**Six-axis paint robot with rotary bell**

**Who needs it and why**
- Builders of paint lines fit it into their spray booths to coat car bodies and other large parts.
- It is a floor-mounted robot arm that carries and supplies a rotary bell atomizer.

**What it must do**
- Reach 2,800 mm from the base axis to the wrist centre.
- Carry 15 kg at the tool face, atomizer included, with the centre of mass up to 200 mm in front of that face.
- Turn through at least 280° at the base. Point the tool up to 100° away from the forearm's line.
- Move the base, shoulder and elbow at 140°/s or more, and each wrist axis at 300°/s or more.
- Return to a taught point within ±0.5 mm at the tool face.
- Charge the paint to 60 kV.
- Weigh no more than 600 kg with the atomizer.

**Where it works**
- In solvent vapour and overspray, explosive zone 1, to the IEC 60079 series.
- Nothing near the tool may brush against wet paint or drip on it.

**What it must fit**
- The booth's steel floor plate, 30 mm thick, with four M20 threads on a 412 × 480 mm pattern.
- A control cabinet outside the booth, with 200 V three-phase servo drives.
- Two colours, solvent and compressed air, brought by the booth's hoses.

**Service**
- The bell comes off in the booth without opening any electrical space or undoing single hoses.

**Making and cost**
- 400 robots a year.
- A middle-priced capital product: cost matters, but a stopped line costs the customer more.
- The maker is a foundry with a machine shop. It pays for patterns and jigs, but not for steel dies at this volume, and it can't balance fast rotors.

## Design

**What full stretch asks of the joints**

The worst case is the arm held out level. With the tool pointing straight ahead, the payload's centre lies 0.36 m beyond the wrist centre. The 15 kg alone give the shoulder 15 × 9.81 × 3.14 = 462 N m, but the arm's own weight counts for far more. I estimate 2,610 N m at the shoulder and 920 N m at the elbow, both still to be tested. So every kilogram beyond the shoulder matters, while the pedestal may be heavy.

An inner arm of 1,350 mm and a forearm of 1,430 mm, offset 75 mm, give 20 + 1,350 + 1,432 = 2,802 mm from the base axis.

**Keeping sparks away from solvent**

Six motors, their encoders and all their plugs must work in zone 1. Flameproof motors would each need a heavy case and would leave the plugs and boards unsolved. I use ordinary servo motors and put pedestal, turret, inner arm and elbow under slight air pressure. Air enters at the elbow and leaves through a 2 kPa vent at the pedestal, where a flow switch proves the purge. A safety valve opens at 8 kPa.

Paint must then stay out of those rooms. The forearm is a separate bay, vented and drained, with the colour changer and metering pump. The plate that carries the wrist drives is the wall between the two zones, and the bay's three electrical leads cross it in one sealed gland.

**Three big joints with a hole through the middle**

A motor in line with its reducer would block the cable path. Each main motor therefore stands beside the axis of a hollow cycloidal reducer and drives it through a pinion and a centre gear. A steel tube through the middle keeps cables out of the grease. It leaves 69 mm at waist and shoulder and 49 mm at the elbow.

| Joint | Ratio | Rated / peak torque | Motor speed at 160°/s |
|---|---|---|---|
| Waist | 124.5 | 1,270 / 3,810 N m | 3,320 of 4,000 rpm |
| Shoulder | 127.2 | 3,000 / 7,840 N m | 3,390 of 4,000 rpm |
| Elbow | 174.1 | 947 / 2,450 N m | 4,640 of 5,000 rpm |

The waist's reducer is rated at 1,960 N m. At the shoulder it would need a spring balancer, one more moving thing to seal. The larger reducer holds the arm without one.

The elbow has only 27 N m to spare. That decides where the three wrist motors go. With their gearheads they weigh 8.4 kg, and moving them about 0.93 m out to the wrist would add 77 N m and save only about 31 N m of shafts and couplings. They stay at the elbow and drive through three steel tubes, 20 mm across and 825 mm long.

**A wrist that hoses can pass through**

A common wrist with a right-angle hinge leaves the hoses outside, where they would brush the work. I use two hollow housings, each bent by 60°. Turning the second swings the tool from 0° to 120° away from the forearm. With 45° bends it would stop at 90°, short of the brief. The price is an offset: with the tool parallel to the forearm, it lies 130 × sin 60° = 113 mm to one side.

Three nested gear trains turn roll, bend and twist round a 70 mm bore. Slim crossed roller bearings carry them, each taking tilt and thrust in 8 mm of length. Plastic liners in both bends part the hoses from the gears.

At worst the payload's centre lies 0.376 m from the roll axis and asks 55 N m; the drive is rated at 84. The bend axis sees 38 N m against 55. The twist axis has 40 N m, and the payload's centre lies close to it. At the roll drive's peak of 252 N m the tooth force is 252 / 0.060 = 4,200 N, over 500 MPa at the pinion's root. The pinions and ring gears are therefore case-hardened 16MnCr5, and each pinion's teeth lie between two bearings.

**Castings where the shape is hollow**

At 400 a year, sand castings need only patterns and core boxes. The pedestal is ductile iron. At the shoulder's peak torque each rear anchor sees about 7,840 / 0.412 / 2 = 9.5 kN. Turret, inner arm, elbow housing, forearm and wrist housings are A356 aluminium. Cast walls get draft, cores get openings to hang from, and joint faces lie where few set-ups reach them.

Bolt heads are the trouble in aluminium. An M16 screw at 103 kN bears on 212 mm² under its head, which is 486 MPa. A ring of 450 HB steel, 10 mm thick, spreads the twelve screws' load over 22,500 mm², or 55 MPa on average.

Flat covers are laser cut. The main gears are hobbed from 42CrMo4 and their teeth induction hardened. Motors, reducers, bearings, seals, pump, colour changer and turbine are bought.

**High voltage at the nose**

The atomizer's head is milled from acetal, which insulates the turbine and cup from the earthed arm. The high-voltage cascade lies in a blind bore; its 190 mm give 3.2 mm for each kilovolt. An aluminium adaptor stays on the robot with all the hoses. One threaded sleeve holds the atomizer to it, and undoing that sleeve parts every port and contact at once. The 50 mm cup sits on a 1:5 taper and is sent out for balancing.

**Cables and hoses**

One harness runs loose through the three hollow joints. It is tied on both sides of the shoulder and the elbow; at the waist it is tied above the joint and hangs in loops below it. The service plate draws 180 mm out with its plugs on. The booth's hoses end at a coupler on top of the forearm, 1,010 mm behind the wrist centre; from there all lines run inside. They bear about ±350° of twist, so the controller limits the sum of the three wrist angles.

**Order of building and repair**

1. The waist drive goes under the turret, which is lowered onto the pedestal and bolted from below.
2. The shoulder drive, inner arm, elbow, wrist drives and forearm follow.
3. The wrist is built on the bench with its pinions and shafts. Splined hubs slide onto the gearheads, so no coupling is tightened inside the forearm.
4. Paint units, harness and atomizer go in, then the covers. The robot is leak tested and its axes are zeroed.

The pump and colour changer come out through a hatch in the forearm's side. The encoder battery is changed from outside.

**Check against the brief**

- **Reach:** met, 2,802 mm against 2,800.
- **Payload:** to be tested. The calculated torques lie within the drives' ratings, but the elbow's 3% margin may be smaller than the error of the estimate. The built forearm must be weighed; above 947 N m it must be lightened or the elbow's drive enlarged.
- **Base travel:** 320° with the present stops; the stronger ones named below may take 40° of it at most, which is still to be worked out. **Tool angle:** met, 120° against 100°.
- **Main speeds:** met by motor speed, at 160°/s. At full stretch to be tested: lifting at 140°/s takes 2,610 × 2.44 = 6.4 kW at the shoulder and 2.2 kW at the elbow, before losses, from motors of 5.5 and 2 kW, so it can only be done in bursts, and the motors' heating over a painting cycle has to be worked out.
- **Wrist speeds:** met, singly at 375, 430 and 545°/s. When the axes turn the same way at 300°/s each, the bend's train turns at 600°/s and the twist's at 900. With 16:1 gearheads like the roll's, the motors' 6,000 rpm would allow only 562°/s. Gearheads of 12:1 for bend and 9:1 for twist allow 750 and 1,000°/s.
- **Repeatability:** to be tested. Roll backlash of 0.12 mm at 60 mm radius can become 0.39 mm at the tool face when the load reverses, and the long shafts wind up under load. All six joints' play has to be added up; past ±0.5 mm, the wrist gears need closer meshes.
- **60 kV and zone 1:** missed at the cup and at the pedestal; the rest is to be tested and certified. The cascade gives 60 kV, but every 10 µA loses 1 kV in the 100 megohm resistor behind the cup, so a stronger cascade is needed, with its insulating length worked out again. The three sockets for the cabinet's cables lie outside the purge and need an approval of their own. Ordinary sockets can't stay there: the cables must enter the purged pedestal through certified zone 1 glands and be plugged inside. The glands' sizes and the room for the plugs have to be worked out. The model that follows lacks these glands, that cascade, and the leak sensor and stronger stops named below, and can't be released without them.
- **Mass:** met, 536 kg with the atomizer, of 600 kg allowed.
- **Clean surroundings at the tool:** met for brushing, as the booth's hoses stay behind the coupler. Missed for dripping if a paint line leaks. The forearm drains at its elbow end alone, 1,060 mm behind the wrist centre, as a front drain would lie only 185 mm behind it. When the forearm points down, a leak gathers in the closed front end. A leak sensor there, read by fibre at the colour changer, and the pump's pressure sensor, for hoses in the wrist, must shut off paint and solvent ahead of the coupler; how much the closed end holds and how small a leak they notice have to be tested.
- **Floor plate:** met; four M20 anchors on 412 × 480 mm reach 26 mm into its 30 mm. **Supply:** met; all six motors take 200 V, and the coupler's 12 ports take both colours, solvent and air.
- **Bell removal:** met for the hoses, which one sleeve parts together. Not shown for electrical spaces: the sleeve also bares the cascade's 24 V contacts, which need a zone 1 approval and a lock-out that cuts their power first.
- **Cost:** not costed; to be priced before release.

These weak spots stay open. The arm meets the pedestal, so about 245° of the shoulder's 280° can be used. Hoses flex more tightly in the wrist than their makers advise and are wearing parts; their life has to be tested, and more flexible hoses found if it is short. The shoulder's leads bear about 25 A in the bundle against the motor's rated 27 A. The controller holds the drive's continuous current to 25 A, which at 85% efficiency leaves the 30 N m motor 30 × 25 / 27 × 127.2 × 0.85 = 3,000 N m at the joint against 2,610. The stops' rubber buffers soften a slow touch but are crushed at full drive torque. Stops and buffers that halt the loaded arm from full speed must replace them; their size has to be worked out and may cost travel. The inner arm's long walls may hold small voids, so the first castings are X-rayed.

design.py (build123d, millimetres) builds the pieces and their assembly, and ends with product, the parts list, where each made piece names the folder of its shop programs. Its other words: bodies: what moves as one, the first standing still; joins: how the copies of a body hold; joints: a tree, each at 0 in the pose drawn; loops: pins that close a linkage; couples: gears, screws, belts and cables; order: each copy with the way it comes from, and how far; show: about six seconds of the product at work; stands: false if it is held, hung or bolted down; mounted: what a wall, door or bench holds; yearly: how many are made in a year; spec: the ratings, loads, sizes and flows of such a product; drives: what moves each axis; tools: tool points with their payload; harnesses: wires and cables with their ends, holds and runs, cut to length; tolerances: datums, sizes and fits that matter, by piece. Part 1 of 5:

FILE: design.py
"""Six-axis paint robot with a hollow offset wrist and a rotary bell: 2,800 mm reach, 15 kg payload."""

import math
from collections import defaultdict, namedtuple
from functools import cache

from build123d import *


# ---------------------------------------------------------------- kinds of sizes

# A turned shape along z. outer and inner list (diameter, up to z), or (diameter, end diameter, up to z) for a cone.
Round = namedtuple("Round", "start outer inner", defaults=[()])
# Like holes. Each place has its z out of the mouth; sink is the (diameter, depth) of a counterbore.
Holes = namedtuple("Holes", "places d depth kind sink")
Gear = namedtuple("Gear", "module teeth start end backlash", defaults=[0.06])  # the backlash comes off each tooth
Bolts = namedtuple("Bolts", "circle count size length")
Reducer = namedtuple("Reducer", "flange body pilot output flange_from seat length case_bolts output_bolts tube sleeve")
Motor = namedtuple("Motor", "frame length flange pilot bolts shaft shaft_length key")
Drive = namedtuple("Drive", "reducer motor gear pinion hub roof face seal room")
Ring = namedtuple("Ring", "bore outside width")
Lid = namedtuple("Lid", "x z opening outside count")
Stop = namedtuple("Stop", "reducer width foot sweep tooth")  # the foot's width and height, the angle between the post's two rounds, the tooth's width and length
KeyedSeat = namedtuple("KeyedSeat", "bore key")

PITCH = {3: 0.5, 4: 0.7, 5: 0.8, 6: 1, 7: 1, 8: 1.25, 10: 1.5, 12: 1.75, 16: 2, 20: 2.5}
CLEARANCE = {3: 3.4, 4: 4.5, 5: 5.5, 6: 6.6, 8: 9, 10: 11, 12: 13.5, 16: 17.5, 20: 22}
CAP_HEAD = {3: (5.5, 2.5), 4: (7, 3), 5: (8.5, 4), 6: (10, 5), 8: (13, 6), 10: (16, 8), 12: (18, 10), 16: (24, 14), 20: (30, 17)}  # ISO 4762: head, key
PLAY, SEAT_FIT = 0.05, 0.01  # off a pilot; on a shaft in its bearing (k5)
LEAD_IN, EDGE_BREAK = 0.5, 0.3
# A diamond pin's two lands lie across the line to the pilot or round dowel, so it takes up an eightieth of its size each way in their distance
DIAMOND_HEAD, DIAMOND_TIP, DIAMOND_LAND, DIAMOND_FLANK = 0.995, 0.88, 0.2, 30  # as shares of its size: head, tip and the width of a land; the angle of the flats
BOND_GAP = 0.02  # off its shank, for retaining compound
BEND_RADIUS = 1.75  # inside a bend of steel sheet, in thicknesses
GASKET, GASKET_GAP = 1.5, 1.25
DRAFT = math.tan(math.radians(1.5))
ON_FLOOR = (Align.CENTER, Align.CENTER, Align.MIN)
FLIP = Rot(180, 0, 0)


def polar(radius, angle):
    return radius * math.cos(math.radians(angle)), radius * math.sin(math.radians(angle))


def bolt_circle(diameter, count, shift=0.5):
    return [polar(diameter / 2, 360 * (k + shift) / count) for k in range(count)]


def four(x, y, about=(0, 0)):
    return [(about[0] + i * x, about[1] + j * y) for i, j in ((1, -1), (1, 1), (-1, 1), (-1, -1))]


def oblong(x0, x1, y0, y1, radius):
    return [(x1, y0, radius), (x1, y1, radius), (x0, y1, radius), (x0, y0, radius)]


def about_x(half):
    return [*half, *[(x, -y, *rest) for x, y, *rest in reversed(half) if y]]


def about_y(half):
    return [*half, *[(-x, y, *rest) for x, y, *rest in reversed(half) if x]]


def above(z, spots, frame=Pos()):
    return [frame * Pos(x, y, z) for x, y in spots]


def below(z, spots, frame=Pos()):
    return [frame * Pos(x, y, z) * FLIP for x, y in spots]


def around(diameter, z, angles):
    return [Rot(0, 0, angle) * Pos(diameter / 2, 0, z) * Rot(0, 90, 0) for angle in angles]


def tapped(places, size, depth, through=False):
    return Holes(places, size, depth, "tap through" if through else "tap", None)


def clear(places, size, depth, sunk=0):
    return Holes(places, CLEARANCE[size], depth, "drill", (CAP_HEAD[size][0] + (2 if size > 6 else 0.5), sunk) if sunk else None)


def reamed(places, size, depth, through=False):
    return Holes(places, size, depth, "ream through" if through else "ream", None)


def grooved(diameter, o_ring, middles, end):
    """The lengths of a spigot with a groove for an O-ring at each z."""
    half = 0.7 * o_ring[1]
    return (*[length for z in middles for length in ((diameter, z - half), (o_ring[0], z + half))], (diameter, end))


def datum(*places, depth=4):
    """One on each side of each joint: a gauge with two pins enters both when the axis stands at zero"""
    return Holes(list(places), 4, depth, "ream to the floor", None)


# ---------------------------------------------------------------- axes and pose

SHOULDER_OFFSET, SHOULDER_HEIGHT = 20, 800
ARM_LENGTH = 1350
ELBOW_OFFSET, FOREARM_LENGTH = 75, 1430
WRIST_ANGLE, WRIST_OFFSET, FLANGE_FACE = 60, 130, 94
WAIST_Z, SHOULDER_Y, ELBOW_Y = 208, 175, 153  # the three reducers' output faces
FOREARM_Y = 60
WAIST_POSE, SHOULDER_POSE, FOREARM_POSE, BEND_POSE, TWIST_POSE = 12, 29.5, 10, 18, -6
KNEE = 430

SITE = Pos(0, 0, 26)  # the feet stand on the booth's base plate, which isn't drawn; z = 0 lies at the anchor bolts' tips
BASE = SITE * Rot(0, 0, -WAIST_POSE)
TURRET = SITE * Pos(SHOULDER_OFFSET, 0, 0)
ARM = SITE * Pos(SHOULDER_OFFSET, SHOULDER_Y, SHOULDER_HEIGHT) * Rot(0, SHOULDER_POSE - 90, 0) * Rot(-90, 0, 0)
ELBOW_RISE, ELBOW_RUN = polar(ARM_LENGTH, SHOULDER_POSE)
ELBOW = SITE * Pos(SHOULDER_OFFSET + ELBOW_RUN, FOREARM_Y, SHOULDER_HEIGHT + ELBOW_RISE) * Rot(0, FOREARM_POSE, 0) * Rot(90, 0, 0)
ELBOW_FRONT = 340
FRONT_FACE = Plane((ELBOW_FRONT, ELBOW_OFFSET, 0), (0, -1, 0), (1, 0, 0)).location  # in the elbow housing; x points down
FOREARM = ELBOW * FRONT_FACE
ROLL = FOREARM * Pos(0, 0, FOREARM_LENGTH - ELBOW_FRONT)
BEND_LEG = Rot(0, WRIST_ANGLE, 0)
BEND = ROLL * BEND_LEG * Rot(0, 0, BEND_POSE)
TWIST_LEG = Pos(0, 0, WRIST_OFFSET) * Rot(0, -WRIST_ANGLE, 0)
TOOL = BEND * TWIST_LEG * Rot(0, 0, TWIST_POSE)
NOSE_LEG = Pos(0, 0, KNEE) * BEND_LEG
NOSE = TOOL * NOSE_LEG
# A drive's frame stands on the reducer's output face, with z toward the motor and x toward the pinion.
WAIST_SEAT = Pos(-SHOULDER_OFFSET, 0, WAIST_Z)  # in the turret
SHOULDER_SEAT = Pos(0, SHOULDER_Y, SHOULDER_HEIGHT) * Rot(90, 0, 0) * Rot(0, 0, 240)  # in the turret
ELBOW_SEAT = Pos(0, 0, FOREARM_Y - ELBOW_Y) * Rot(0, 0, 165)  # in the elbow housing

# ---------------------------------------------------------------- main drives

REDUCER_200 = Reducer(347, 284, 260, 220, 50, 80, 102, Bolts(316, 8, 16, 55), Bolts(176, 9, 16, 50), 75, 120)
REDUCER_320 = Reducer(440, 380, 340, 300, 40, 75, 102, Bolts(413, 16, 12, 55), Bolts(244, 12, 16, 55), 75, 120)
REDUCER_100 = Reducer(250, 210, 199, 170, 40, 60, 73, Bolts(233, 12, 8, 35), Bolts(136, 9, 12, 40), 55, 96)
MOTOR_130 = Motor(130, 235, 12, 110, Bolts(145, 4, 8, 25), 28, 62, (8, 7, 40))
MOTOR_174 = Motor(174, 292, 18, 114.3, Bolts(200, 4, 12, 40), 35, 62, (10, 8, 40))
MOTOR_100 = Motor(100, 200, 10, 95, Bolts(115, 4, 8, 22), 19, 40, (6, 6, 28))
MOTOR_60 = Motor(60, 130, 7, 50, Bolts(70, 4, 4, 16), 14, 25, None)
WAIST_DRIVE = Drive(REDUCER_200, MOTOR_130, Gear(2, 100, 105, 130), Gear(2, 28, 104, 131), (50, 151), 147, 167, Ring(75, 95, 10), 100)
SHOULDER_DRIVE = WAIST_DRIVE._replace(reducer=REDUCER_320, motor=MOTOR_174)
ELBOW_DRIVE = Drive(REDUCER_100, MOTOR_100, Gear(2, 90, 76, 96), Gear(2, 19, 75, 97), (32, 109), 108, 116, Ring(55, 70, 8), 48)
GEAR_ROOM, GEAR_WEB, GEAR_PILOT, GEAR_RIM = 3, 12, 2, 12
MOTOR_PILOT, OUTPUT_PILOT, PAD_RIM = 3, 3, 18
# A pilot centres each reducer's output, and a diamond pin in the casting clocks it; the bolts carry the torque.
CLOCK_PIN, CLOCK_SHANK, CLOCK_HEAD = 10, 11, 9  # the size of its holes; the lengths of its shank and its head
TUBE_WALL, TUBE_COLLAR, TUBE_MOUTH = 3, (30, 8.5), (2, 8)  # each mouth flares by so much over such a length
TUBE_SUNK, TUBE_SPIGOT, TUBE_RING_AT, TUBE_CORD = 0.5, (3, 20), 14, 2  # collar and spigot: wider than the tube, up to z
TUBE_LAND, TUBE_LEAD_IN = 12, (2, 3)  # the hardened and ground land under the seal's lip, and the cone that leads the lip onto it
# The controller brakes each axis ahead of its limit; a stop and its rubber buffers take an overrun at teaching speed and the drive's peak torque.
SHOULDER_STOP, ELBOW_STOP = Stop(REDUCER_320, 30, 15, 7, (27, 30)), Stop(REDUCER_100, 19, 10, 10, (17, 16))
STOP_BOLTS, STOP_POST, STOP_TOP = 4, 35, 48  # each stands under so many of its reducer's case bolts
STOP_GROOVE, BUFFER = (3, 10), 12  # wider than the tooth, and deep; thick
GREASE_PLUG, GREASE_BOSS = (8, 10), 18
# The controller ends the shoulder's and the elbow's travel sooner where the arm would meet pedestal or turret,
# and holds the sum of the wrist's three angles, which twists the hoses, within the 350 degrees each way that they bear; the ranges stand here one by one
WAIST_RANGE, SHOULDER_RANGE, ELBOW_RANGE, WRIST_RANGE = (-160, 160), (-95, 185), (-165, 165), (-540, 540)
ELBOW_POSE = 90 + FOREARM_POSE - SHOULDER_POSE


def centres(drive):
    return drive.gear.module * (drive.gear.teeth + drive.pinion.teeth) / 2


def tips(gear):
    return gear.module * (gear.teeth + 2)


def spots(bolts):
    return bolt_circle(bolts.circle, bolts.count)


def gear_spots(reducer):
    return bolt_circle(reducer.sleeve - 18, 6)


def clock_spot(reducer):
    return [(reducer.output_bolts.circle / 2, 0)]


def drive_seat(drive, mouth):
    """The stepped bore that takes a reducer's case, the centre gear, the cable tube and its seal."""
    reducer = drive.reducer
    return Round(mouth, ((reducer.flange + 3, reducer.seat), (reducer.pilot, reducer.length + 2),
                         (tips(drive.gear) + 4 * GEAR_ROOM, drive.gear.end + GEAR_ROOM),
                         (reducer.tube + 5, drive.face - drive.seal.width), (drive.seal.outside, drive.face)))


def motor_seat(drive):
    return Round(drive.pinion.start - 2, ((drive.room, drive.face - MOTOR_PILOT - 1), (drive.motor.pilot, drive.face)))


def case_holes(drive):
    bolts = drive.reducer.case_bolts
    return tapped(below(drive.reducer.seat, spots(bolts)), bolts.size, bolts.length - drive.reducer.seat + drive.reducer.flange_from + 3)


def motor_holes(drive):
    bolts = drive.motor.bolts
    return tapped(above(drive.face, spots(bolts), Pos(centres(drive), 0)), bolts.size, bolts.length - drive.motor.flange + 3)


def grease_spots(drive):
    """Where grease goes into the gear chamber, and where the old grease comes out."""
    return [polar(drive.seal.outside / 2 + 24, angle) for angle in (138, 222)]


def grease_holes(drive):
    mouths = above(drive.face, grease_spots(drive))
    return [Holes(mouths, 6.8, drive.face - drive.gear.end - GEAR_ROOM, "drill", None), tapped(mouths, GREASE_PLUG[0], GREASE_PLUG[1] + 2)]


def centre_gear(drive):
    gear, reducer = drive.gear, drive.reducer
    return Round(gear.start, ((tips(gear), gear.end),),
                 ((reducer.sleeve, gear.start + GEAR_PILOT), (reducer.tube + 5, gear.start + GEAR_WEB), (tips(gear) - 2 * GEAR_RIM, gear.end)))


def centre_gear_holes(drive):
    return clear(above(drive.gear.start + GEAR_WEB, gear_spots(drive.reducer)), 6, GEAR_WEB)


def pinion(drive):
    return Round(drive.pinion.start, ((tips(drive.pinion), drive.pinion.end), drive.hub), ((drive.motor.shaft, drive.hub[1]),))


def pinion_screw(drive):
    return tapped(around(drive.hub[0], (drive.pinion.end + drive.hub[1]) / 2, [90]), 5, (drive.hub[0] - drive.motor.shaft) / 2 + 1, through=True)


def keyway_top(motor):
    return motor.shaft / 2 + {6: 2.8, 8: 3.3, 10: 3.3}[motor.key[0]]  # DIN 6885


def tube_ring(reducer):
    return reducer.tube, TUBE_CORD


def tube_spots(reducer):
    return bolt_circle(reducer.tube + 17, 4)


def tube_holes(reducer):
    return clear(below(TUBE_SUNK, tube_spots(reducer)), 4, TUBE_COLLAR[1] - TUBE_SUNK, sunk=4.5)


def cable_tube(drive):
    """The inner wall of a grease chamber: screwed to the reducer's output and sealed in it by an O-ring; its other end runs in the lip seal."""
    tube, land_end = drive.reducer.tube, drive.face + 1
    inside, length = tube - 2 * TUBE_WALL, land_end + TUBE_LEAD_IN[1]
    outer = ((tube + TUBE_COLLAR[0], TUBE_COLLAR[1]), *grooved(tube + TUBE_SPIGOT[0] - PLAY, tube_ring(drive.reducer), [TUBE_RING_AT], TUBE_SPIGOT[1]),
             (tube + 1.5, land_end - TUBE_LAND), (tube, land_end), (tube, tube - TUBE_LEAD_IN[0], length))
    return Round(TUBE_SUNK, outer, ((inside + TUBE_MOUTH[0], inside, TUBE_MOUTH[1]), (inside, length - TUBE_MOUTH[1]), (inside, inside + TUBE_MOUTH[0], length)))


# ---------------------------------------------------------------- harness supports and boards

TIE_FOOT, TIE_LEG, TIE_WIDTH, TIE_SHEET = 50, 72, 36, 4
TIE_SPOTS = [(-38, -10), (-38, 10)]
TIE_HEIGHT, TIE_SLOT = 55, (5, 10, 20)  # wide, long, apart
BOARD = (70, 50, 1.6)
BOARD_SPOTS = four(30, 20)
SPACER = 8
TURRET_BOARD = Pos(-10, -115, SHOULDER_DRIVE.face)
ELBOW_BOARD = Pos(-5, -88, ELBOW_DRIVE.face)
BOARD_BOSS = 14


def tie_seat(drive):
    return Pos(-drive.reducer.tube / 2, 0, drive.face)


def tie_holes(seat):
    return tapped(above(0, TIE_SPOTS, seat), 5, 10)


# ---------------------------------------------------------------- pedestal and collar

PEDESTAL_REAR, PEDESTAL_WALL = -244, 12
PEDESTAL_FOOT = about_x([(PEDESTAL_REAR, -200, 0), (-206, -200, 6), (-132, -266, 12), (146, -266, 12), (248, -176, 12)])
PEDESTAL_TOP = about_x([(PEDESTAL_REAR, -194, 0), (-205, -194, 6), (-180, -218, 12), (122, -218, 12), (208, -106, 12)])
PEDESTAL_UNDER, PEDESTAL_KNEE, PEDESTAL_HEIGHT = 19, 82, 250
FEET = [oblong(x0, x1, y0, y1, 16) for x0, x1 in ((-240, -114), (108, 244)) for y0, y1 in ((-268, -160), (160, 268))]
FOOT_HEIGHT = 28
NECK, NECK_TOP = 394, 272
WELL, DECK = 360, 25
PEDESTAL_FLOOR = 16
STOP_RAMP = [(186, PEDESTAL_HEIGHT), (40, 283)]  # half width, height
STOP_FACE, STOP_SEAT = -214, STOP_RAMP[-1][1]
STOP_BLOCK, WAIST_BUFFER = (30, 70, 52), (28, 50, 6)
STOP_PLACE = Pos(STOP_FACE - STOP_BLOCK[0] / 2, 0, STOP_SEAT)
STOP_SPOTS = [(0, -18), (0, 18)]
STOP_HOLES = clear(above(STOP_BLOCK[2], STOP_SPOTS), 12, STOP_BLOCK[2], sunk=14)
POINTER = Round(-14, ((9.97, 86),))  # bonded into its reamed hole with retaining compound
POINTER_HEIGHT = 261
POINTER_PLACE = around(NECK - 4, POINTER_HEIGHT, [0])[0]
FLOOR_LID = Lid(0, PEDESTAL_UNDER, 250, 296, 8)
ANCHOR_HOLES = Holes(above(FOOT_HEIGHT, four(206, 240, (3, 0))), 22, FOOT_HEIGHT, "drill", (40, 2))
FOOT_TOOLING = four(175, 252, (3, 0)) + four(228, 213, (3, 0))  # these holes hold it on the mill, and are then tapped for the levelling screws
LEVELLING_SCREW = (10, 40)
LEVELLING_HOLES = tapped(above(FOOT_HEIGHT, FOOT_TOOLING), LEVELLING_SCREW[0], FOOT_HEIGHT, through=True)
SERVICE_FACE = Plane((PEDESTAL_REAR, 0, 125), (0, -1, 0), (-1, 0, 0)).location
SERVICE_WINDOW = oblong(-150, 150, -72, 102, 20)
SERVICE_PLATE, SERVICE_SHEET = oblong(-186, 186, -98, 121, 8), 6
SERVICE_SPOTS = [(x, y) for x in (-172, -100, 0, 100, 172) for y in (-86, 112)] + [(-172, 13), (172, 13)]
FRAME, FRAME_HEIGHT = oblong(-100, 100, -72, 70, 8), 26
FRAME_WINDOW = oblong(-82, 82, -46, 46, 6)
FRAME_SPOTS = four(91, 55) + four(91, 25)
FRAME_HOLES = clear(above(FRAME_HEIGHT, FRAME_SPOTS), 6, FRAME_HEIGHT)
INSERT_X, INSERT_SUNK = (-54, 0, 54), 14  # wrist motors and brakes, main motors, signals
INSERT_BODY, INSERT_FLANGE = oblong(-17.5, 17.5, -43, 43, 5.5), oblong(-22, 22, -57, 57, 5.5)
INSERT_SPOTS = four(16, 51.5)  # bulkhead housing of size 16B: cut-out 35 x 86, screws 32 x 103
HOOD_THREADS = tapped(above(FRAME_HEIGHT, [(x, y) for x in INSERT_X for y in (-63.5, 63.5)]), 5, 12)  # two screws draw each flanged hood onto the frame
PURGE_VALVE, PURGE_SPOT = (60, 32, 20), (-50, 88)
OUTLET_SPOT, MONITOR_SPOT, SENSOR_SPOT, BATTERY_SPOT, EARTH_SPOT = (-126, 76), (-126, 12), (-126, -52), (126, 36), (125, -30)
PURGE_STUB, SWITCH_LENGTH = 20, 34
GLAND_THREAD, GLAND_HOLE, LOCK_NUT = (20, 1.5), 20.5, (24, 4)  # EN 60423
PURGE_OUTLET = Round(-30, ((GLAND_THREAD[0], 0), (36, 18)), ((0, 4), (22, 18)))
MONITOR_THREAD, MONITOR_NUT = (16, 1.5, 0, -13), (19, 4)  # EN 60423
PLUG_STUB, MONITOR_COLLAR = (12, 11), (20, 3)  # the stubs are M12 x 1 connectors, IEC 61076-2-101
MONITOR_SOCKET = Round(MONITOR_THREAD[3] - PLUG_STUB[1], ((PLUG_STUB[0], MONITOR_THREAD[3]), (MONITOR_THREAD[0], 0), MONITOR_COLLAR, (PLUG_STUB[0], MONITOR_COLLAR[1] + PLUG_STUB[1])),
                       ((0, MONITOR_COLLAR[1] + 1), (9, MONITOR_COLLAR[1] + PLUG_STUB[1])))
BATTERY_BOX, BATTERY_FLANGE, BATTERY_SPOTS = Round(-76, ((40, 8),)), (oblong(-23, 23, -32, 32, 20), 4), [(0, -26), (0, 26)]  # for a cell of IEC size D
COLLAR, COLLAR_FROM = 416, 68
ISLAND = oblong(-97, 194, -66, 66, 22)  # the collar's motor pad, which pilots and clocks the turret
STRIKER = oblong(195, 225, -30, 30, 6)
INDEX_RIBS, INDEX_RIB = (-61, -50), oblong(198, 212, -9, 9, 4)
INDEX_THREADS = tapped(below(COLLAR_FROM, [polar(203, angle) for angle in INDEX_RIBS]), 6, 12)  # a black screw under each rib
TURRET_SPOTS = [polar(190, angle) for angle in (30, 50, 130, 150, 210, 240, 270, 290, 330)]
COLLAR_BOLTS = clear(below(COLLAR_FROM, TURRET_SPOTS), 12, WAIST_DRIVE.roof - COLLAR_FROM, sunk=36)
COLLAR_TOOLING = [polar(190, angle) for angle in (40, 140, 180, 255, 320)]  # holes that hold it on the mill
COLLAR_HOLLOW = (118, 156, 124, 40)  # inner and outer radius, floor, angle from the motor
COLLAR_HOLES = [clear(below(COLLAR_FROM, COLLAR_TOOLING), 6, WAIST_DRIVE.roof - COLLAR_FROM), COLLAR_BOLTS, case_holes(WAIST_DRIVE),
                motor_holes(WAIST_DRIVE), tie_holes(tie_seat(WAIST_DRIVE)), *grease_holes(WAIST_DRIVE)]
COLLAR_DATUM = datum(*around(2 * STRIKER[0][0] + 1, COLLAR_FROM + 20, [0]))  # its mate is the zero pointer
DECK_BOLTS = clear(below(WAIST_Z - DECK, spots(REDUCER_200.output_bolts)), 16, DECK)
DECK_PIN = reamed(above(WAIST_Z, clock_spot(REDUCER_200)), CLOCK_PIN, CLOCK_SHANK)
DECK_EARTH = Rot(0, 0, 160) * Pos(56, 0, WAIST_Z - DECK) * FLIP
DECK_SEAT = Round(WAIST_Z - DECK, ((REDUCER_200.tube - 3, WAIST_Z), (REDUCER_200.output, WAIST_Z + OUTPUT_PILOT)))


def lid_spots(lid):
    return bolt_circle((lid.opening + lid.outside) / 2, lid.count)


PEDESTAL_HOLES = [ANCHOR_HOLES, DECK_BOLTS, DECK_PIN,
                  tapped(above(0, STOP_SPOTS, STOP_PLACE), 12, 20), tapped(below(PEDESTAL_UNDER, lid_spots(FLOOR_LID)), 6, 10),
                  tapped(above(0, SERVICE_SPOTS, SERVICE_FACE), 6, 11), reamed([POINTER_PLACE], 10, 16, through=True),
                  Holes(above(FOOT_HEIGHT, FOOT_TOOLING), 7.8, FOOT_HEIGHT, "drill", None), tapped([DECK_EARTH], 5, 10)]

# ---------------------------------------------------------------- turret, cover and hose bracket

TURRET_FLOOR = WAIST_Z + WAIST_DRIVE.roof
TURRET_FRONT, TURRET_BACK, TURRET_HALF, TURRET_CROWN = -227, 163, 228, 4
TURRET_ROWS = ((TURRET_FLOOR, 228), (576, 238), (SHOULDER_HEIGHT, 264))  # height, half width at the front
TURRET_CORNERS = (72, 22)
TURRET_WALL, TURRET_BOTTOM, TURRET_RIM = 12, 18, 20
BARREL, BARREL_FACE = 510, 5
# At the barrel's crown a web joins the gear case to the cover's rim, as no sand would stand between them
BARREL_WEB = (212, 184, 52)  # inner radius, first angle, sweep
LIFTING_HOLES = tapped([SHOULDER_SEAT * place for place in around(BARREL, 36, (158, 258))], 16, 24)  # two M16 hoist rings lift the turret or the whole robot
LIFTING_PLUG = Round(-12, ((LIFTING_HOLES.d, 0), (30, 2), (30, 25, 5.5), (25, 15, 8)))
COVER_FACE = Pos(0, TURRET_FRONT, 428) * Rot(65, 0, 0)
COVER_EDGE = about_y([(168, 2, 50), (226, 95, 200), (256, 410, 450), (226, 560, 250), (100, 684, 225)])
COVER_FOOT = about_y([(0, 26), (45, 26), (90, 26), (120, 26), (146, 32), (171, 62), (194, 120), (208, 220), (216, 340), (212, 445), (190, 533), (148, 596), (82, 642), (0, 656)])
COVER_CROWN = ((10, 30), (85, 127), (190, 201), (295, 229), (390, 218), (485, 176), (570, 116), (670, 28))  # along the face, height
COVER_LEAN, COVER_ROUND = 0.08, 22
COVER_FLANGE, COVER_WALL, COVER_LAND = 10, 6, 28
COVER_SPOTS = about_y([(72, 13), (192, 66), (224, 208), (237, 350), (217, 517), (158, 609), (55, 664)])
COVER_HOLES = clear(above(COVER_FLANGE, COVER_SPOTS), 6, COVER_FLANGE, sunk=5)
TURRET_FACE = Plane((0, TURRET_FRONT + 1, 0), (1, 0, 0), (0, -1, 0)).location
RELIEF_SPOT, PORT_SPOT = (104, 394), (-38, 387)
RELIEF_HEAD, PORT_HEAD = 46, 20
FITTING_RIBS = ((RELIEF_SPOT, 40, 20), (PORT_SPOT, 22, 12))  # width and depth behind each fitting
BRACKET_FACE = Plane((-240, 0, 555), (0, -1, 0), (-1, 0, 0)).location
BRACKET_SPOTS, BRACKET_PAD = [(45, 0), (-115, 0)], 32
BRACKET_SHEET, BRACKET_WIDTH, BRACKET_TOP, BRACKET_DROP = 6, 55, 26, 20
BRACKET_FROM, BRACKET_TO = -450, 110
BRACKET_HOLES = clear(above(BRACKET_SHEET, BRACKET_SPOTS), 10, BRACKET_SHEET)
END_PLATE = oblong(-36, 36, -40, 40, 3)
END_PLATE_PLACE = SITE * Pos(-256, -BRACKET_FROM, 558) * Rot(-90, 0, 0)
STRUT = Ring(28, 32, 327)
STRUT_PLUG = Round(-12, ((27, -9), (27, 28.1, -6), (27, -4), (27, 28.1, -1), (27, 0), (STRUT.outside, 3)), ((23, 0), (0, 3)))  # its ribs as they lie in the tube
STRUT_PLACE = SITE * Pos(-268, -BRACKET_FROM + BRACKET_SHEET + STRUT.outside / 2, 577) * Rot(0, 45, 0)
DRESS_PLACES = [BRACKET_FACE * Pos(spot) for spot in ((-85, 181, 8), (-65, -86, -10), (-130, -155, -11))]  # spare threads for hose clamps


def seated(frame, holes):
    return holes._replace(places=[frame * place for place in holes.places])


TURRET_HOLES = [tapped(below(WAIST_DRIVE.roof, TURRET_SPOTS, WAIST_SEAT), 12, TURRET_BOTTOM + 1, through=True),
                seated(SHOULDER_SEAT, case_holes(SHOULDER_DRIVE)), seated(SHOULDER_SEAT, motor_holes(SHOULDER_DRIVE)),
                tie_holes(SHOULDER_SEAT * tie_seat(SHOULDER_DRIVE)), tapped(above(0, BOARD_SPOTS, SHOULDER_SEAT * TURRET_BOARD), 3, 8),
                tapped(above(0, COVER_SPOTS, COVER_FACE), 6, 12), tapped(above(0, BRACKET_SPOTS, BRACKET_FACE), 10, 25, through=True),
                tapped(above(0, [RELIEF_SPOT], TURRET_FACE), 20, 20, through=True), tapped(above(0, [PORT_SPOT], TURRET_FACE), 10, 12, through=True),
                tapped(DRESS_PLACES, 5, 7), *[seated(SHOULDER_SEAT, holes) for holes in grease_holes(SHOULDER_DRIVE)]]
TURRET_DATUM = seated(SHOULDER_SEAT, datum(*around(BARREL, 20, [120])))

# ---------------------------------------------------------------- inner arm

ARM_ROWS = ((150, 188, 53, 180), (300, 162, 45, 172), (450, 154, 37, 164), (675, 148, 24, 151), (900, 142, 11, 137), (ARM_LENGTH, 129, -15, 108))  # along, half width, near, far
ARM_PARTING, ARM_ROUND, ARM_WALL = 81, 25, 9
# An end wall shuts the purged box where its corners stand out of the shoulder hub's cone
ARM_END, ARM_END_ROUND = Plane((ARM_ROWS[0][0] - ARM_WALL, 0, ARM_ROWS[0][3]), z_dir=(1, 0, -2 * DRAFT)), 6
ELBOW_FACE = ELBOW_Y - SHOULDER_Y
SHOULDER_LID, ELBOW_LID = Lid(0, 190, 316, 360, 12), Lid(ARM_LENGTH, 116, 180, 224, 8)
HAND_LIDS = [Lid(480, 172, 120, 160, 6), Lid(880, 148, 120, 160, 6)]
SHOULDER_HUB, ELBOW_HUB, ELBOW_HUB_TOP = 506, 268, 112
SHOULDER_FLOOR, ELBOW_FLOOR, LID_RIM, LID_SHEET = 22, 18, 18, 3
ARM_TIES = [Pos(480, -20, 58) * Rot(0, 0, -90), Pos(880, -20, 34) * Rot(0, 0, -90)]
TIE_BOSS = oblong(-54, -18, -22, 40, 8)
ARM_EARTH = ARM_TIES[0] * Pos(-36, 30) * Rot(0, 0, 90)
SHOULDER_BOLTS = clear(above(SHOULDER_FLOOR, spots(REDUCER_320.output_bolts)), 16, SHOULDER_FLOOR)
ELBOW_END = Pos(ARM_LENGTH, 0, ELBOW_FACE)
ELBOW_BOLTS = clear(above(ELBOW_FLOOR, spots(REDUCER_100.output_bolts), ELBOW_END), 12, ELBOW_FLOOR)
SHOULDER_BOLT_RING, ELBOW_BOLT_RING = Ring(204, 272, 10), Ring(106, 160, 5)  # hard steel spreads the bolts' preload over the casting
ARM_PINS = reamed(below(0, clock_spot(REDUCER_320)) + below(0, clock_spot(REDUCER_100), ELBOW_END), CLOCK_PIN, CLOCK_SHANK)
ARM_HOLES = [SHOULDER_BOLTS, ELBOW_BOLTS, *[tie_holes(seat) for seat in ARM_TIES], ARM_PINS,
             *[tapped(above(lid.z, lid_spots(lid), Pos(lid.x, 0)), 6, 11) for lid in (SHOULDER_LID, *HAND_LIDS, ELBOW_LID)], tapped([ARM_EARTH], 5, 10)]
ARM_DATUMS = datum(*around(SHOULDER_HUB - 3, 8, [90]), ELBOW_END * around(ELBOW_HUB - 4, 25, [0])[0])


def output_seat(reducer, floor):
    return Round(-OUTPUT_PILOT, ((reducer.output, 0), (reducer.tube - 3, floor)))


def bolt_face(reducer):
    """The machined face under a reducer's output bolts: in the arm it takes a bolt ring, in the iron pedestal their heads."""
    bolts = reducer.output_bolts
    return {REDUCER_320: SHOULDER_BOLT_RING.outside, REDUCER_100: ELBOW_BOLT_RING.outside}.get(reducer, bolts.circle + CAP_HEAD[bolts.size][0]) + 4


def stop_place(reducer):
    return Pos(-reducer.case_bolts.circle / 2, 0, reducer.flange_from) * FLIP


def stop_holes(stop):
    bolts = stop.reducer.case_bolts
    beside = spots(bolts)[(bolts.count - STOP_BOLTS) // 2:(bolts.count + STOP_BOLTS) // 2]
    return clear(above(stop.foot, beside, Pos(bolts.circle / 2, 0)), bolts.size, stop.foot)


def stop_arc(hub, seat, stop, travel):
    """Radius, first angle, sweep and width of the groove in which a stop's tooth runs; it meets the buffers a degree past each limit."""
    radius = stop.reducer.case_bolts.circle / 2
    tooth, past = ((ARM * hub).inverse() * seat * stop_place(stop.reducer)).position, 1 + math.degrees(stop.tooth[1] / 2 / radius)
    return radius, math.degrees(math.atan2(tooth.Y, tooth.X)) + min(travel) - past, max(travel) - min(travel) + 2 * past, stop.tooth[0] + STOP_GROOVE[0]


SHOULDER_ARC = stop_arc(Pos(), TURRET * SHOULDER_SEAT, SHOULDER_STOP, [SHOULDER_POSE - limit for limit in SHOULDER_RANGE])
ELBOW_ARC = stop_arc(ELBOW_END, ELBOW * ELBOW_SEAT, ELBOW_STOP, [limit - ELBOW_POSE for limit in ELBOW_RANGE])

# ---------------------------------------------------------------- elbow housing, cover and forearm

ELBOW_BACK, ELBOW_PARTING, ELBOW_RIM = -88, 20, 84
ELBOW_EDGE = [(-225, -141, 149), (192, -105, 120), (ELBOW_FRONT, -56, 8), (ELBOW_FRONT, 191, 8), (214, 216, 120), (-225, 156, 149)]
ELBOW_WAIST = [(-227, -146, 151), (205, -125, 120), (ELBOW_FRONT, -66, 8), (ELBOW_FRONT, 194, 8), (214, 218, 120), (-227, 158, 151)]
ELBOW_HEEL = [(-152, -139, 135), (203, -122, 120), (ELBOW_FRONT, -63, 8), (ELBOW_FRONT, 191, 8), (214, 208, 120), (-152, 132, 135)]
ELBOW_WALL, ELBOW_LEDGE, ELBOW_LAND, FRONT_WALL = 9, 18, 24, 24
ELBOW_LUGS = [(-12, -145, 34), (142, -138, 34)]  # x, foot, width
LUG_HOLES = tapped([Pos(x, foot + 0.8, 47) * Rot(90, 0, 0) for x, foot, _ in ELBOW_LUGS], 6, 8)  # for hose clamps
ELBOW_DATUM = datum(*below(ELBOW_BACK, [(150, 0)]))
ELBOW_COVER_FOOT = [(-200, -114, 122), (188, -81, 100), (316, -38, 20), (316, 170, 20), (212, 191, 100), (-200, 134, 122)]
ELBOW_COVER_TOP = [(-161, -98, 104), (184, -76, 100), (311, -33, 20), (311, 146, 20), (208, 157, 100), (-161, 148, 104)]
ELBOW_COVER_CROWN = [(-230, -20, 0), (345, -20, 0), (345, -14, 0), (180, 147, 70), (-230, 147, 0)]
ELBOW_COVER_ROUND = 17
ELBOW_SPOTS = [(-213, 22), (-134, -103), (30, -107), (191, -92), (329, -8), (329, 147), (200, 202), (30, 179), (-132, 150)]
ELBOW_COVER_HOLES = clear(above(COVER_FLANGE, ELBOW_SPOTS), 6, COVER_FLANGE, sunk=5)
DIFFUSER, DIFFUSER_SPOT, DIFFUSER_LUG = Round(-8, ((5, 0), (16, 40))), (172, -58), oblong(150, 194, -100, -44, 8)

# Back from the wrist centre. Each mesh has 0.12 of backlash, which takes up 0.16 of run-out and error in the centres
ROLL_RING, BEND_RING, TWIST_RING = (Gear(1.5, teeth, start, start + 18) for teeth, start in ((80, 97), (72, 128), (72, 153)))
WRIST_PINION_TEETH = 18
SHAFTS = {"roll": (ROLL_RING, 0), "bend": (BEND_RING, 150), "twist": (TWIST_RING, 210)}
SHAFT_SPOTS = [polar(ring.module * (ring.teeth + WRIST_PINION_TEETH) / 2, angle) for ring, angle in SHAFTS.values()]
MOTOR_PLATE = about_x([(-97, -72, 12), (42, -72, 12), (112, -42, 12)])
MOTOR_WINDOW = about_x([(-91, -67, 11), (5, -67, 11), (40, -39, 11), (107, -39, 11)])
MOTOR_PLATE_THICK, HOSE_WAY = 14, 46  # the motor plate is the wall between the purged elbow housing and the forearm's paint bay
# The gland's cap stands in the elbow housing, behind the front wall, where a spanner reaches it while the cover is off
GLAND, GLAND_SPOT = Round(-21, ((GLAND_THREAD[0], 0), (26, 4), (22, 32)), ((14, 14), (0, 30), (14, 32))), (0, -40)
GLAND_CAP = (24, 16, 30)  # across its flats, from, to
BAY_LEADS = {"valves": 4.8, "pump": 5.8, "cascade": 5}  # each has a hole of its own size in the gland's insert
GLAND_WAYS = dict(zip(BAY_LEADS, above(22, bolt_circle(7.2, 3, -0.5))))
MOTOR_PLATE_SPOTS = [(35, -60), (35, 60)]
MOTOR_PLATE_HOLES = clear(above(0, MOTOR_PLATE_SPOTS), 6, MOTOR_PLATE_THICK, sunk=7)
GEARHEAD, GEARHEAD_PILOT, GEARHEAD_BOLTS = Ring(16, 60, 68), 40, Bolts(52, 4, 5, 16)
GEARHEAD_SHAFT = 35
# The plugs of the paint bay's leads lie on a bracket under two of the bend motor's screws
PLUG_FOOT, PLUG_LEG, PLUG_SHEET, PLUG_REACH, PLUG_TIE = 26, 126, 2, 45, 114  # the reach is from the motor's axis
PLUG_SPOTS = [(x - PLUG_REACH, y) for x, y in spots(MOTOR_60.bolts) if x > 0]
GEARHEAD_HOLES = clear([place for spot in SHAFT_SPOTS for place in above(0, spots(GEARHEAD_BOLTS), Pos(*spot))], 5, MOTOR_PLATE_THICK, sunk=6)
FOREARM_SPOTS = about_x([(-106, -44), (-102, -70), (95, -70), (110, -54)])  # clear of the elbow cover's screws
FOREARM_DOWELS = [(62, -76), (62, 76)]
ELBOW_HOLES = [seated(ELBOW_SEAT, case_holes(ELBOW_DRIVE)), seated(ELBOW_SEAT, motor_holes(ELBOW_DRIVE)),
               tie_holes(ELBOW_SEAT * tie_seat(ELBOW_DRIVE)), tapped(above(0, BOARD_SPOTS, ELBOW_SEAT * ELBOW_BOARD), 3, 8),
               tapped(above(ELBOW_RIM, ELBOW_SPOTS), 6, 12), tapped(above(ELBOW_RIM, [DIFFUSER_SPOT]), 5, 10), *[seated(ELBOW_SEAT, holes) for holes in grease_holes(ELBOW_DRIVE)],
               tapped(above(0, FOREARM_SPOTS, FRONT_FACE), 8, 16), reamed(above(0, FOREARM_DOWELS, FRONT_FACE), 6, 11),
               tapped(above(-MOTOR_PLATE_THICK, MOTOR_PLATE_SPOTS, FRONT_FACE), 6, FRONT_WALL - MOTOR_PLATE_THICK, through=True)]

FOREARM_OVAL = (100, 80, 46, 26, 50)  # half height, half width, the corner's centre and radius
FOREARM_WALL = 6
FOREARM_FLANGE, FOREARM_FLANGE_THICK = [(124, -84, 14), (126, 0, 0), (124, 84, 14), (-114, 84, 14), (-116, 0, 0), (-114, -84, 14)], 16
CARRIER_FROM, CARRIER_TO, CARRIER_CUP_END = 143, 157, 208  # back from the wrist centre
FOREARM_TUBE = FOREARM_LENGTH - ELBOW_FRONT - CARRIER_TO
FOREARM_END_WALL = 22
KEEL, KEEL_FROM = 44, 835  # the half-round rib under the roll pinion's bearing
CARRIER_CUP, CUP_PLAY = about_x([(-77.5, -50, 19), (15.5, -64, 61), (109, 0, 20)]), 2  # stands in the forearm's mouth
WRIST_SPOTS, WRIST_DOWELS = four(67, 61) + four(86, 34), [(52, -68), (52, 68)]
FOREARM_BOLTS = clear(above(FOREARM_FLANGE_THICK, FOREARM_SPOTS), 8, FOREARM_FLANGE_THICK)
FOREARM_HOLES = [FOREARM_BOLTS, reamed(below(0, FOREARM_DOWELS), 6, 11),
                 tapped(above(FOREARM_TUBE, WRIST_SPOTS), 8, 15), reamed(above(FOREARM_TUBE, WRIST_DOWELS), 6, 9)]
COUPLING, COUPLING_HUB, COUPLING_SOCKET = Ring(16, 36, 56), 28, 26
SHAFT_KEY = (5, 5, 25)
SPLINE, SPLINE_FLOAT = (6, 13, 3.5), 2  # ISO 14, 6 x 13 x 16: count, root and width; the room that a shaft has to grow along it
PINION_END = CARRIER_CUP_END + 2 + COUPLING_HUB
COUPLING_FROM = GEARHEAD_SHAFT - MOTOR_PLATE_THICK - COUPLING_HUB + SPLINE_FLOAT
COUPLING_TO = FOREARM_LENGTH - ELBOW_FRONT - PINION_END + COUPLING_HUB
DRIVE_SHAFT = Ring(16, 20, COUPLING_TO - COUPLING_FROM - 2 * (COUPLING.width - COUPLING_SOCKET))

# The paint bay: the forearm lies outside the purge, is vented and drained, and opens on its far side
HATCH = Plane((0, FOREARM_FLANGE[2][1], 0), (0, 0, 1), (0, 1, 0)).location  # x along the forearm, y down
HATCH_LAND, HATCH_WINDOW, HATCH_COVER, LAND_ROOT = oblong(8, 718, -64, 64, 10), oblong(40, 705, -46, 46, 10), oblong(28, 717, -63, 63, 9), -14
HATCH_SPOTS = [(x, y) for x in range(40, 706, 95) for y in (-55, 55)]
HATCH_THREADS = tapped(above(0, HATCH_SPOTS, HATCH), 5, 9)
VENT_SLOT, VENT_SPOTS = (70, 8), [(x, 0) for x in range(160, 281, 20)]
# The hose coupler is sunk into the forearm's top, which no other link passes; the hose half is drawn on by its own screw
COUPLER_SEAT, COUPLER_PAD = Plane((-91, 0, 80), (0, -1, 0), (-1, 0, 0)).location, (6, 10)  # the pad under it: wider all round, thick
COUPLER_BACK, COUPLER_FACE, COUPLER_PLAY = -16, 8, 1
COUPLER_LOCK = tapped(above(COUPLER_FACE, [(0, 0)]), 8, 14)
COUPLER_THREADS = tapped(above(0, INSERT_SPOTS, COUPLER_SEAT), 4, COUPLER_PAD[1], through=True)
DRAIN = clear(around(2 * FOREARM_OVAL[0], 30, [0]), 6, FOREARM_WALL + 1)  # at the elbow's end alone, far from the wet paint
# The hose guide keeps the hoses off the drive shafts, and is cranked aside to make room for the paint units. Three pipe clamps hold it and carry their plate
GUIDE_SEAT, GUIDE_FROM = (50.3, 15), 180  # diameter and depth; its mouth, from the motor plate
GUIDE_OFFSET, GUIDE_STRAIGHT, GUIDE_RADIUS, GUIDE_ANGLE = 28, 75, 200, 12
HOSE_GUIDE = Ring(HOSE_WAY, 50, FOREARM_LENGTH - ELBOW_FRONT - CARRIER_CUP_END + GUIDE_SEAT[1] - GUIDE_FROM)
PIPE_CLAMP, CLAMP_SPOTS, CLAMP_STATIONS = (30, 86, 66), [(0, -33), (0, 33)], (200, 400, 600)  # DIN 3015-1, group 6
CLAMP_SEAT, FLOOR_BOSS = HATCH * Pos(0, 0, -HATCH.position.Y - GUIDE_OFFSET - PIPE_CLAMP[2] / 2), 18
PROCESS_PLATE, PROCESS_SHEET = oblong(158, 692, -44, 44, 8), 5
PROCESS_SPOTS = [(x, y) for x in CLAMP_STATIONS for _, y in CLAMP_SPOTS]
HOSE_TIE = CLAMP_SEAT * Pos(125, 15, -4) * Rot(0, 0, 90)
FLOOR_THREADS = [tapped(above(0, PROCESS_SPOTS, CLAMP_SEAT), 6, 10.5), tapped(above(0, TIE_SPOTS, HOSE_TIE), 5, 9.5)]
CHANGER, PUMP = (160, 76, 50), (250, 64, 71)  # long, wide, and high with their feet
CHANGER_VALVE, PUMP_HEAD, PUMP_NECK, PUMP_ENTRY = (22, 71), 60, (52, 40), (12, 20)  # across and top; long; across and long
CHANGER_PLACE, PUMP_PLACE, BAY_TIE = Pos(255, 0, PROCESS_SHEET), Pos(550, 0, PROCESS_SHEET), Pos(372, 35, PROCESS_SHEET) * Rot(0, 0, 90)
UNIT_FOOT = (24, 7)  # long, high
PUMP_LEAD = Pos(PUMP_HEAD + PUMP_NECK[1] - PUMP[0] / 2, PUMP[1] / 2 + 5, TIE_HEIGHT) * Rot(0, -90, 0)


def unit_spots(sizes):
    return four(sizes[0] / 2 + UNIT_FOOT[0] / 4, 24)


# ---------------------------------------------------------------- wrist
# Each round piece is measured along its axis from the point where two wrist axes meet.

WRIST_BORE = 70
ROLLER_140, ROLLER_110, ROLLER_100, ROLLER_80 = (Ring(bore, bore + 16, 8) for bore in (140, 110, 100, 80))  # slim crossed roller bearings
TAIL_BEARING, PINION_BEARING, NEEDLE_BEARING = Ring(75, 95, 10), Ring(20, 32, 7), Ring(12, 16, 10)  # 61815 and 61804, both sealed; HK1210
ROLL_SEAL, BEND_SEAL, FLANGE_SEAL = Ring(146, 156, 6), Ring(116, 126, 6), Ring(86, 96, 6)
CLIP, CLIP_GROOVE = 1.5, 1.6
ROLL_WEAR, BEND_WEAR, WEAR_FIT = Ring(145, ROLL_SEAL.bore, 10), Ring(115, BEND_SEAL.bore, 9), 0.09  # hardened sleeves under the lips, and their interference
CLIP_92, CLIP_82 = Ring(89, 97, CLIP), Ring(79, 87, CLIP)  # snap rings for shafts, coiled to size
PINION_CLIP, CARRIER_CLIP = Ring(19.2, 22.7, 1.2), Ring(28.5, 33.7, 1.2)  # snap ring SW 20, DIN 472 for 32
ROLL_AT, SLEEVE_AT, BEND_AT, INNER_AT = 46, 72, 66, 61  # where the bearings begin
ROLL_END, SLEEVE_END, BEND_END, INNER_END = (at + ROLLER_80.width for at in (ROLL_AT, SLEEVE_AT, BEND_AT, INNER_AT))
SEAT_SHORT = 0.5  # a seat ends so far inside its inner race, so that the next piece squeezes the race alone
# The split outer race of each crossed roller bearing slides into an H7 seat, where a threaded ring clamps it; the bend's is clamped by its retainer.
ROLL_PRESSER, SLEEVE_PRESSER, FLANGE_PRESSER, PRESSER_PITCH = Ring(149, 158, 10), Ring(109, 118, 8), Ring(89, 98, 8), 1
BEVEL_MODULE, BEVEL_FACE, BEND_TEETH, TWIST_TEETH = 3, 7, 38, 30
BEVEL_BACKLASH = 0.02  # off each tooth, with the nominal shim
BEVEL_CONE = 90 - WRIST_ANGLE / 2
SPIGOT, SPIGOT_FROM, SPIGOT_TO, PIN_AT, PIN_ANGLES = 78, 43, INNER_AT + SEAT_SHORT, 52, (0, 90, 180, 270)
BEVEL_HUB = 86
# Each bevel's shim is chosen to close its mesh. The soft hubs are then pressed home and reamed with their sleeves for the pins
SHIM = 0.5
BEND_SHIM, TWIST_SHIM = Ring(100.2, 105, SHIM), Ring(SPIGOT + 0.1, BEVEL_HUB, SHIM)
NECK_SHIM = Ring(110.2, 115, SHIM)  # chosen so that the bend housing's countersunk screws draw its neck against the inner race
BEND_SEAT, TWIST_SEAT, ROUND_KEYS, KEY_LENGTH = KeyedSeat(92, 4), KeyedSeat(82, 6), 4, 10  # seats and keys fit without play, and take retaining compound
LINER, LINER_BEND, LINER_GROOVE, LINER_RING = Ring(59, WRIST_BORE - 0.8, 36), 42, (29.5, 33.5), (65, 3)  # a knee's liner: its width is the length of each leg
LINER_SEAT, LINER_STEM, LINER_SCREW = 47, 12, 30  # from the knee's centre, across, long
KNEE_APEX = Rot(0, WRIST_ANGLE / 2 - 90, 0)  # z points to the outside of a knee
LINER_THREAD = tapped([KNEE_APEX * Pos(0, 0, LINER_SEAT)], 5, 17)
COUNTERSINK = (11.2, 0)

CARRIER_OVAL, CARRIER_LOBE = (107, 89, 46, 26, 58), (124, 22)  # the lobe's tip and radius
SHAFT_WAY, CARRIER_POCKET, TAIL_AT = 28, 32, TWIST_RING.end + 5

TAIL_FLOAT = 1  # the twist sleeve's tail bearing slides in an H7 seat, and follows the sleeve wherever the bend's shim puts it
TAIL_END = TAIL_AT + TAIL_BEARING.width
TAIL_FLOOR = TAIL_END + TAIL_FLOAT
CARRIER_SEAT = Round(CARRIER_FROM, ((tips(TWIST_RING) + 2, TAIL_AT), (TAIL_BEARING.outside, TAIL_FLOOR),
                                    (HOSE_WAY, CARRIER_CUP_END - GUIDE_SEAT[1]), (GUIDE_SEAT[0], CARRIER_CUP_END)))
# Each pinion's teeth lie between two bearings: a needle bearing in the bridge, and a ball bearing in the carrier that locates it both ways.
# At peak torque they tilt 0.014 across their face at most, and bear 540 MPa at the root and 1,420 MPa on the flank when evenly loaded.
NEEDLE_SEAT, PILOT = NEEDLE_BEARING.outside - 0.03, NEEDLE_BEARING.bore - 0.01  # R6 and h5
BALL_SEAT, JOURNAL = PINION_BEARING.outside - 0.02, PINION_BEARING.bore + SEAT_FIT  # N7 and k5
PINION_NECK, PINION_SHANK, BALL_AT = 18, 22.5, 197
BALL_END = BALL_AT + PINION_BEARING.width
GROOVE_END = BALL_END + PINION_CLIP.width + PLAY
SHAFT_SEAT = Round(CARRIER_FROM, ((SHAFT_WAY, BALL_AT), (BALL_SEAT, BALL_END), (CARRIER_CLIP.outside, GROOVE_END), (BALL_SEAT, CARRIER_CUP_END)))
NEEDLE_AT = {ring: min(ring.start - 2, CARRIER_FROM) - NEEDLE_BEARING.width for ring, _ in SHAFTS.values()}
BRIDGE, BRIDGE_FROM, BRIDGE_LOBE, BRIDGE_FILLET = 158, NEEDLE_AT[BEND_RING], 24, 10.5
HORN_FROM, HORN_EDGE = NEEDLE_AT[ROLL_RING], 55  # the horn reaches past the roll gear to the roll pinion's pilot
BRIDGE_BORE = Round(HORN_FROM, ((tips(ROLL_RING) + 2, BRIDGE_FROM), (tips(BEND_RING) + 2, CARRIER_FROM)))
BRIDGE_SLOT = oblong(38, 102, -CARRIER_POCKET / 2, CARRIER_POCKET / 2, 11)
BRIDGE_FLOORS = [min(ring.start - 1.5, CARRIER_FROM) for ring, _ in SHAFTS.values()]  # under each pinion's teeth
BRIDGE_SPOTS, BRIDGE_DOWELS = ([polar(68, angle) for angle in angles] for angles in ((50, 115, 180, 245, 310), (85, 275)))
BRIDGE_BOLTS = clear(below(BRIDGE_FROM, BRIDGE_SPOTS), 5, CARRIER_FROM - BRIDGE_FROM)
BRIDGE_PINS = reamed(above(CARRIER_FROM, BRIDGE_DOWELS), 6, 9)
CARRIER_SPOTS = [(-92, 0), (112, 0)]
CARRIER_SCREWS = clear(above(CARRIER_TO, CARRIER_SPOTS), 5, CARRIER_TO - CARRIER_FROM, sunk=6)
CARRIER_HOLES = [clear(below(CARRIER_FROM, WRIST_SPOTS), 8, CARRIER_TO - CARRIER_FROM), reamed(below(CARRIER_FROM, WRIST_DOWELS), 6, CARRIER_TO - CARRIER_FROM, through=True),
                 tapped(below(CARRIER_FROM, BRIDGE_SPOTS), 5, 9.5), reamed(below(CARRIER_FROM, BRIDGE_DOWELS), 6, 8)]
WRIST_NOSE = 35
WRIST_ROWS = ((WRIST_NOSE, (83, 83, 17, 17, 59), (86, 40)), (90, (97, 85, 28, 18, 62), (106, 30)), (CARRIER_FROM, (103, 87, 35, 21, 61), (121, 22)))
WRIST_BASE_SEAT = Round(WRIST_NOSE, ((ROLL_SEAL.outside, WRIST_NOSE + ROLL_SEAL.width), (151, ROLL_AT), (ROLLER_140.outside, ROLL_END - 1), (ROLL_PRESSER.outside + 0.5, ROLL_END + 2),
                                     (ROLL_PRESSER.outside, ROLL_END + ROLL_PRESSER.width), (ROLL_PRESSER.outside + 1, CARRIER_FROM)))
PINION_POCKET, POCKET_FLOORS = 34, (HORN_FROM - 3, BEND_RING.start - 3)  # for the roll and the bend pinion
WRIST_FLUTE, FLUTE_END = oblong(-8, 30, -8, 8, 7.8), 124
WRIST_BOLTS = clear(below(FLUTE_END, WRIST_SPOTS), 8, CARRIER_FROM - FLUTE_END, sunk=1)
WRIST_BASE_HOLES = [WRIST_BOLTS, reamed(above(CARRIER_FROM, WRIST_DOWELS), 6, 9), tapped(above(CARRIER_FROM, CARRIER_SPOTS), 5, 10)]
WRIST_BASE_DATUM = datum(*around(2 * WRIST_ROWS[1][1][0] + 1, WRIST_ROWS[1][0], [180]), depth=5)


def pressed_seat(sizes, roller, at):
    """The lengths of a bore in which a presser ring stands ahead of its bearing: way in, thread, relief and seat."""
    return (sizes.outside + 0.2, at - sizes.width), (sizes.outside, at - 2), (sizes.outside + 0.5, at + 1), (roller.outside, at + roller.width)


def knee_holes(ball, frame=Pos()):
    """In a knee's wall: the screw that holds the liner, and the grease plug."""
    return [Holes([frame * KNEE_APEX * Pos(0, 0, ball / 2 - 0.4)], CLEARANCE[5], ball / 2 - LINER_SEAT, "countersink", COUNTERSINK),
            tapped([frame * place for place in around(ball, 0, [90])], GREASE_PLUG[0], 13, through=True)]


ROLL_BALL, ROLL_ROOM, ROLL_BORE, ROLL_RIM_TO = 134, 115, 120, 28
ROLL_PILOT, ROLL_PILOT_FROM, ROLL_TAIL_END = 123, 50, ROLL_END - SEAT_SHORT
ROLL_SPOTS = bolt_circle(131, 12)
BEND_FLANGE, BEND_FLANGE_FROM, BEND_SEAM, RETAINER_TO = 150, 58, 72, 83
RETAINER_SPOTS = bolt_circle(139, 6)
ROLL_TAIL = Round(ROLL_RIM_TO - 3, ((ROLL_BALL - 4, ROLL_SEAL.bore, ROLL_RIM_TO), (ROLL_SEAL.bore, WRIST_NOSE + 0.5), (ROLL_WEAR.bore + WEAR_FIT, ROLL_AT), (ROLLER_140.bore + SEAT_FIT, ROLL_TAIL_END)))
ROLL_SCALLOP, SCALLOP_DEPTH = oblong(-54, -30, -6, 6, 5.5), 2
ROLL_TAIL_SEAT = Round(14, ((ROLL_BORE, ROLL_PILOT_FROM - 1), (ROLL_PILOT, ROLL_TAIL_END)))
ROLL_LEG_SEAT = Round(14, ((ROLL_BORE + 1, BEND_AT), (ROLLER_110.outside, BEND_SEAM)))
ROLL_HOUSING_HOLES = [tapped(below(-ROLL_TAIL_END, ROLL_SPOTS), 4, 12), tapped(above(BEND_SEAM, RETAINER_SPOTS, BEND_LEG), 4, 8), *knee_holes(ROLL_BALL), datum(*around(ROLL_BALL, -8, [180]))]
ROLL_GEAR_FLANGE = 74  # leaves the hob its run-out
ROLL_GEAR = Round(ROLL_PILOT_FROM, ((ROLL_PILOT - PLAY, ROLL_END), (145, ROLL_GEAR_FLANGE), (123, SLEEVE_END + 4), (115, ROLL_RING.start), (tips(ROLL_RING), ROLL_RING.end)),
                  (*pressed_seat(SLEEVE_PRESSER, ROLLER_100, SLEEVE_AT), (111, SLEEVE_END + 2), (106, ROLL_RING.end)))
ROLL_GEAR_HOLES = clear(above(ROLL_GEAR_FLANGE, ROLL_SPOTS), 4, ROLL_GEAR_FLANGE - ROLL_END)
BEND_SLEEVE_END = BEND_RING.end + 4.5
BEND_SLEEVE = Round(38, ((108, INNER_END), (105, SLEEVE_AT - SHIM), (ROLLER_100.bore + SEAT_FIT, SLEEVE_END - SEAT_SHORT), (99, BEND_RING.start),
                         (BEND_SEAT.bore, BEND_RING.end), (CLIP_92.bore, BEND_RING.end + CLIP_GROOVE), (BEND_SEAT.bore, BEND_SLEEVE_END)),
                    (*pressed_seat(FLANGE_PRESSER, ROLLER_80, INNER_AT), (90.5, INNER_END + 2), (84, BEND_SLEEVE_END)))
BEND_SPACER_END = BEND_RING.start - SHIM  # short of the ring gear, so that it leaves room for any shim
BEND_SPACER = Round(SLEEVE_END, ((104.5, BEND_SPACER_END),), ((99.1, BEND_SPACER_END),))  # pressed against the bearing while its bond sets
TWIST_SLEEVE = Round(SPIGOT_FROM + 0.5, ((SPIGOT - PLAY, SPIGOT_TO), (ROLLER_80.bore + SEAT_FIT, INNER_END), (83, BEND_SLEEVE_END + 0.5), (87, TWIST_RING.start), (TWIST_SEAT.bore, TWIST_RING.end),
                                         (CLIP_82.bore, TWIST_RING.end + CLIP_GROOVE), (TWIST_SEAT.bore, TAIL_AT), (TAIL_BEARING.bore + SEAT_FIT, TAIL_END)), ((WRIST_BORE, TAIL_END),))
BEND_RING_BLANK = Round(BEND_RING.start, ((tips(BEND_RING), BEND_RING.end),), ((BEND_SEAT.bore, BEND_RING.end),))
TWIST_RING_BLANK = Round(TWIST_RING.start, ((tips(TWIST_RING), TWIST_RING.end),), ((TWIST_SEAT.bore, TWIST_RING.end),))
BEVEL_RING = Round(31, ((BEVEL_HUB, INNER_AT - SHIM),), ((WRIST_BORE, SPIGOT_FROM), (SPIGOT, INNER_AT - SHIM)))
BEVEL_PINS = reamed(around(BEVEL_HUB, PIN_AT, PIN_ANGLES), 4, 5, through=True)
SPIGOT_PINS = reamed(around(SPIGOT, PIN_AT, PIN_ANGLES), 4, 5, through=True)
IDLER = Round(SPIGOT_FROM + 0.5, ((SPIGOT - PLAY, SPIGOT_TO), (ROLLER_80.bore + SEAT_FIT, INNER_END - SEAT_SHORT), (SPIGOT - PLAY, WRIST_OFFSET - SPIGOT_FROM - 0.5)),
              ((WRIST_BORE, WRIST_OFFSET - SPIGOT_FROM - 0.5),))
IDLER_PINS = [SPIGOT_PINS, seated(Pos(0, 0, WRIST_OFFSET) * FLIP, SPIGOT_PINS)]
BEND_HUB_END, BEND_SCREW_AT, BEND_SCREW_ANGLES = 99, 92, (-100, -50, 0, 50, 100)
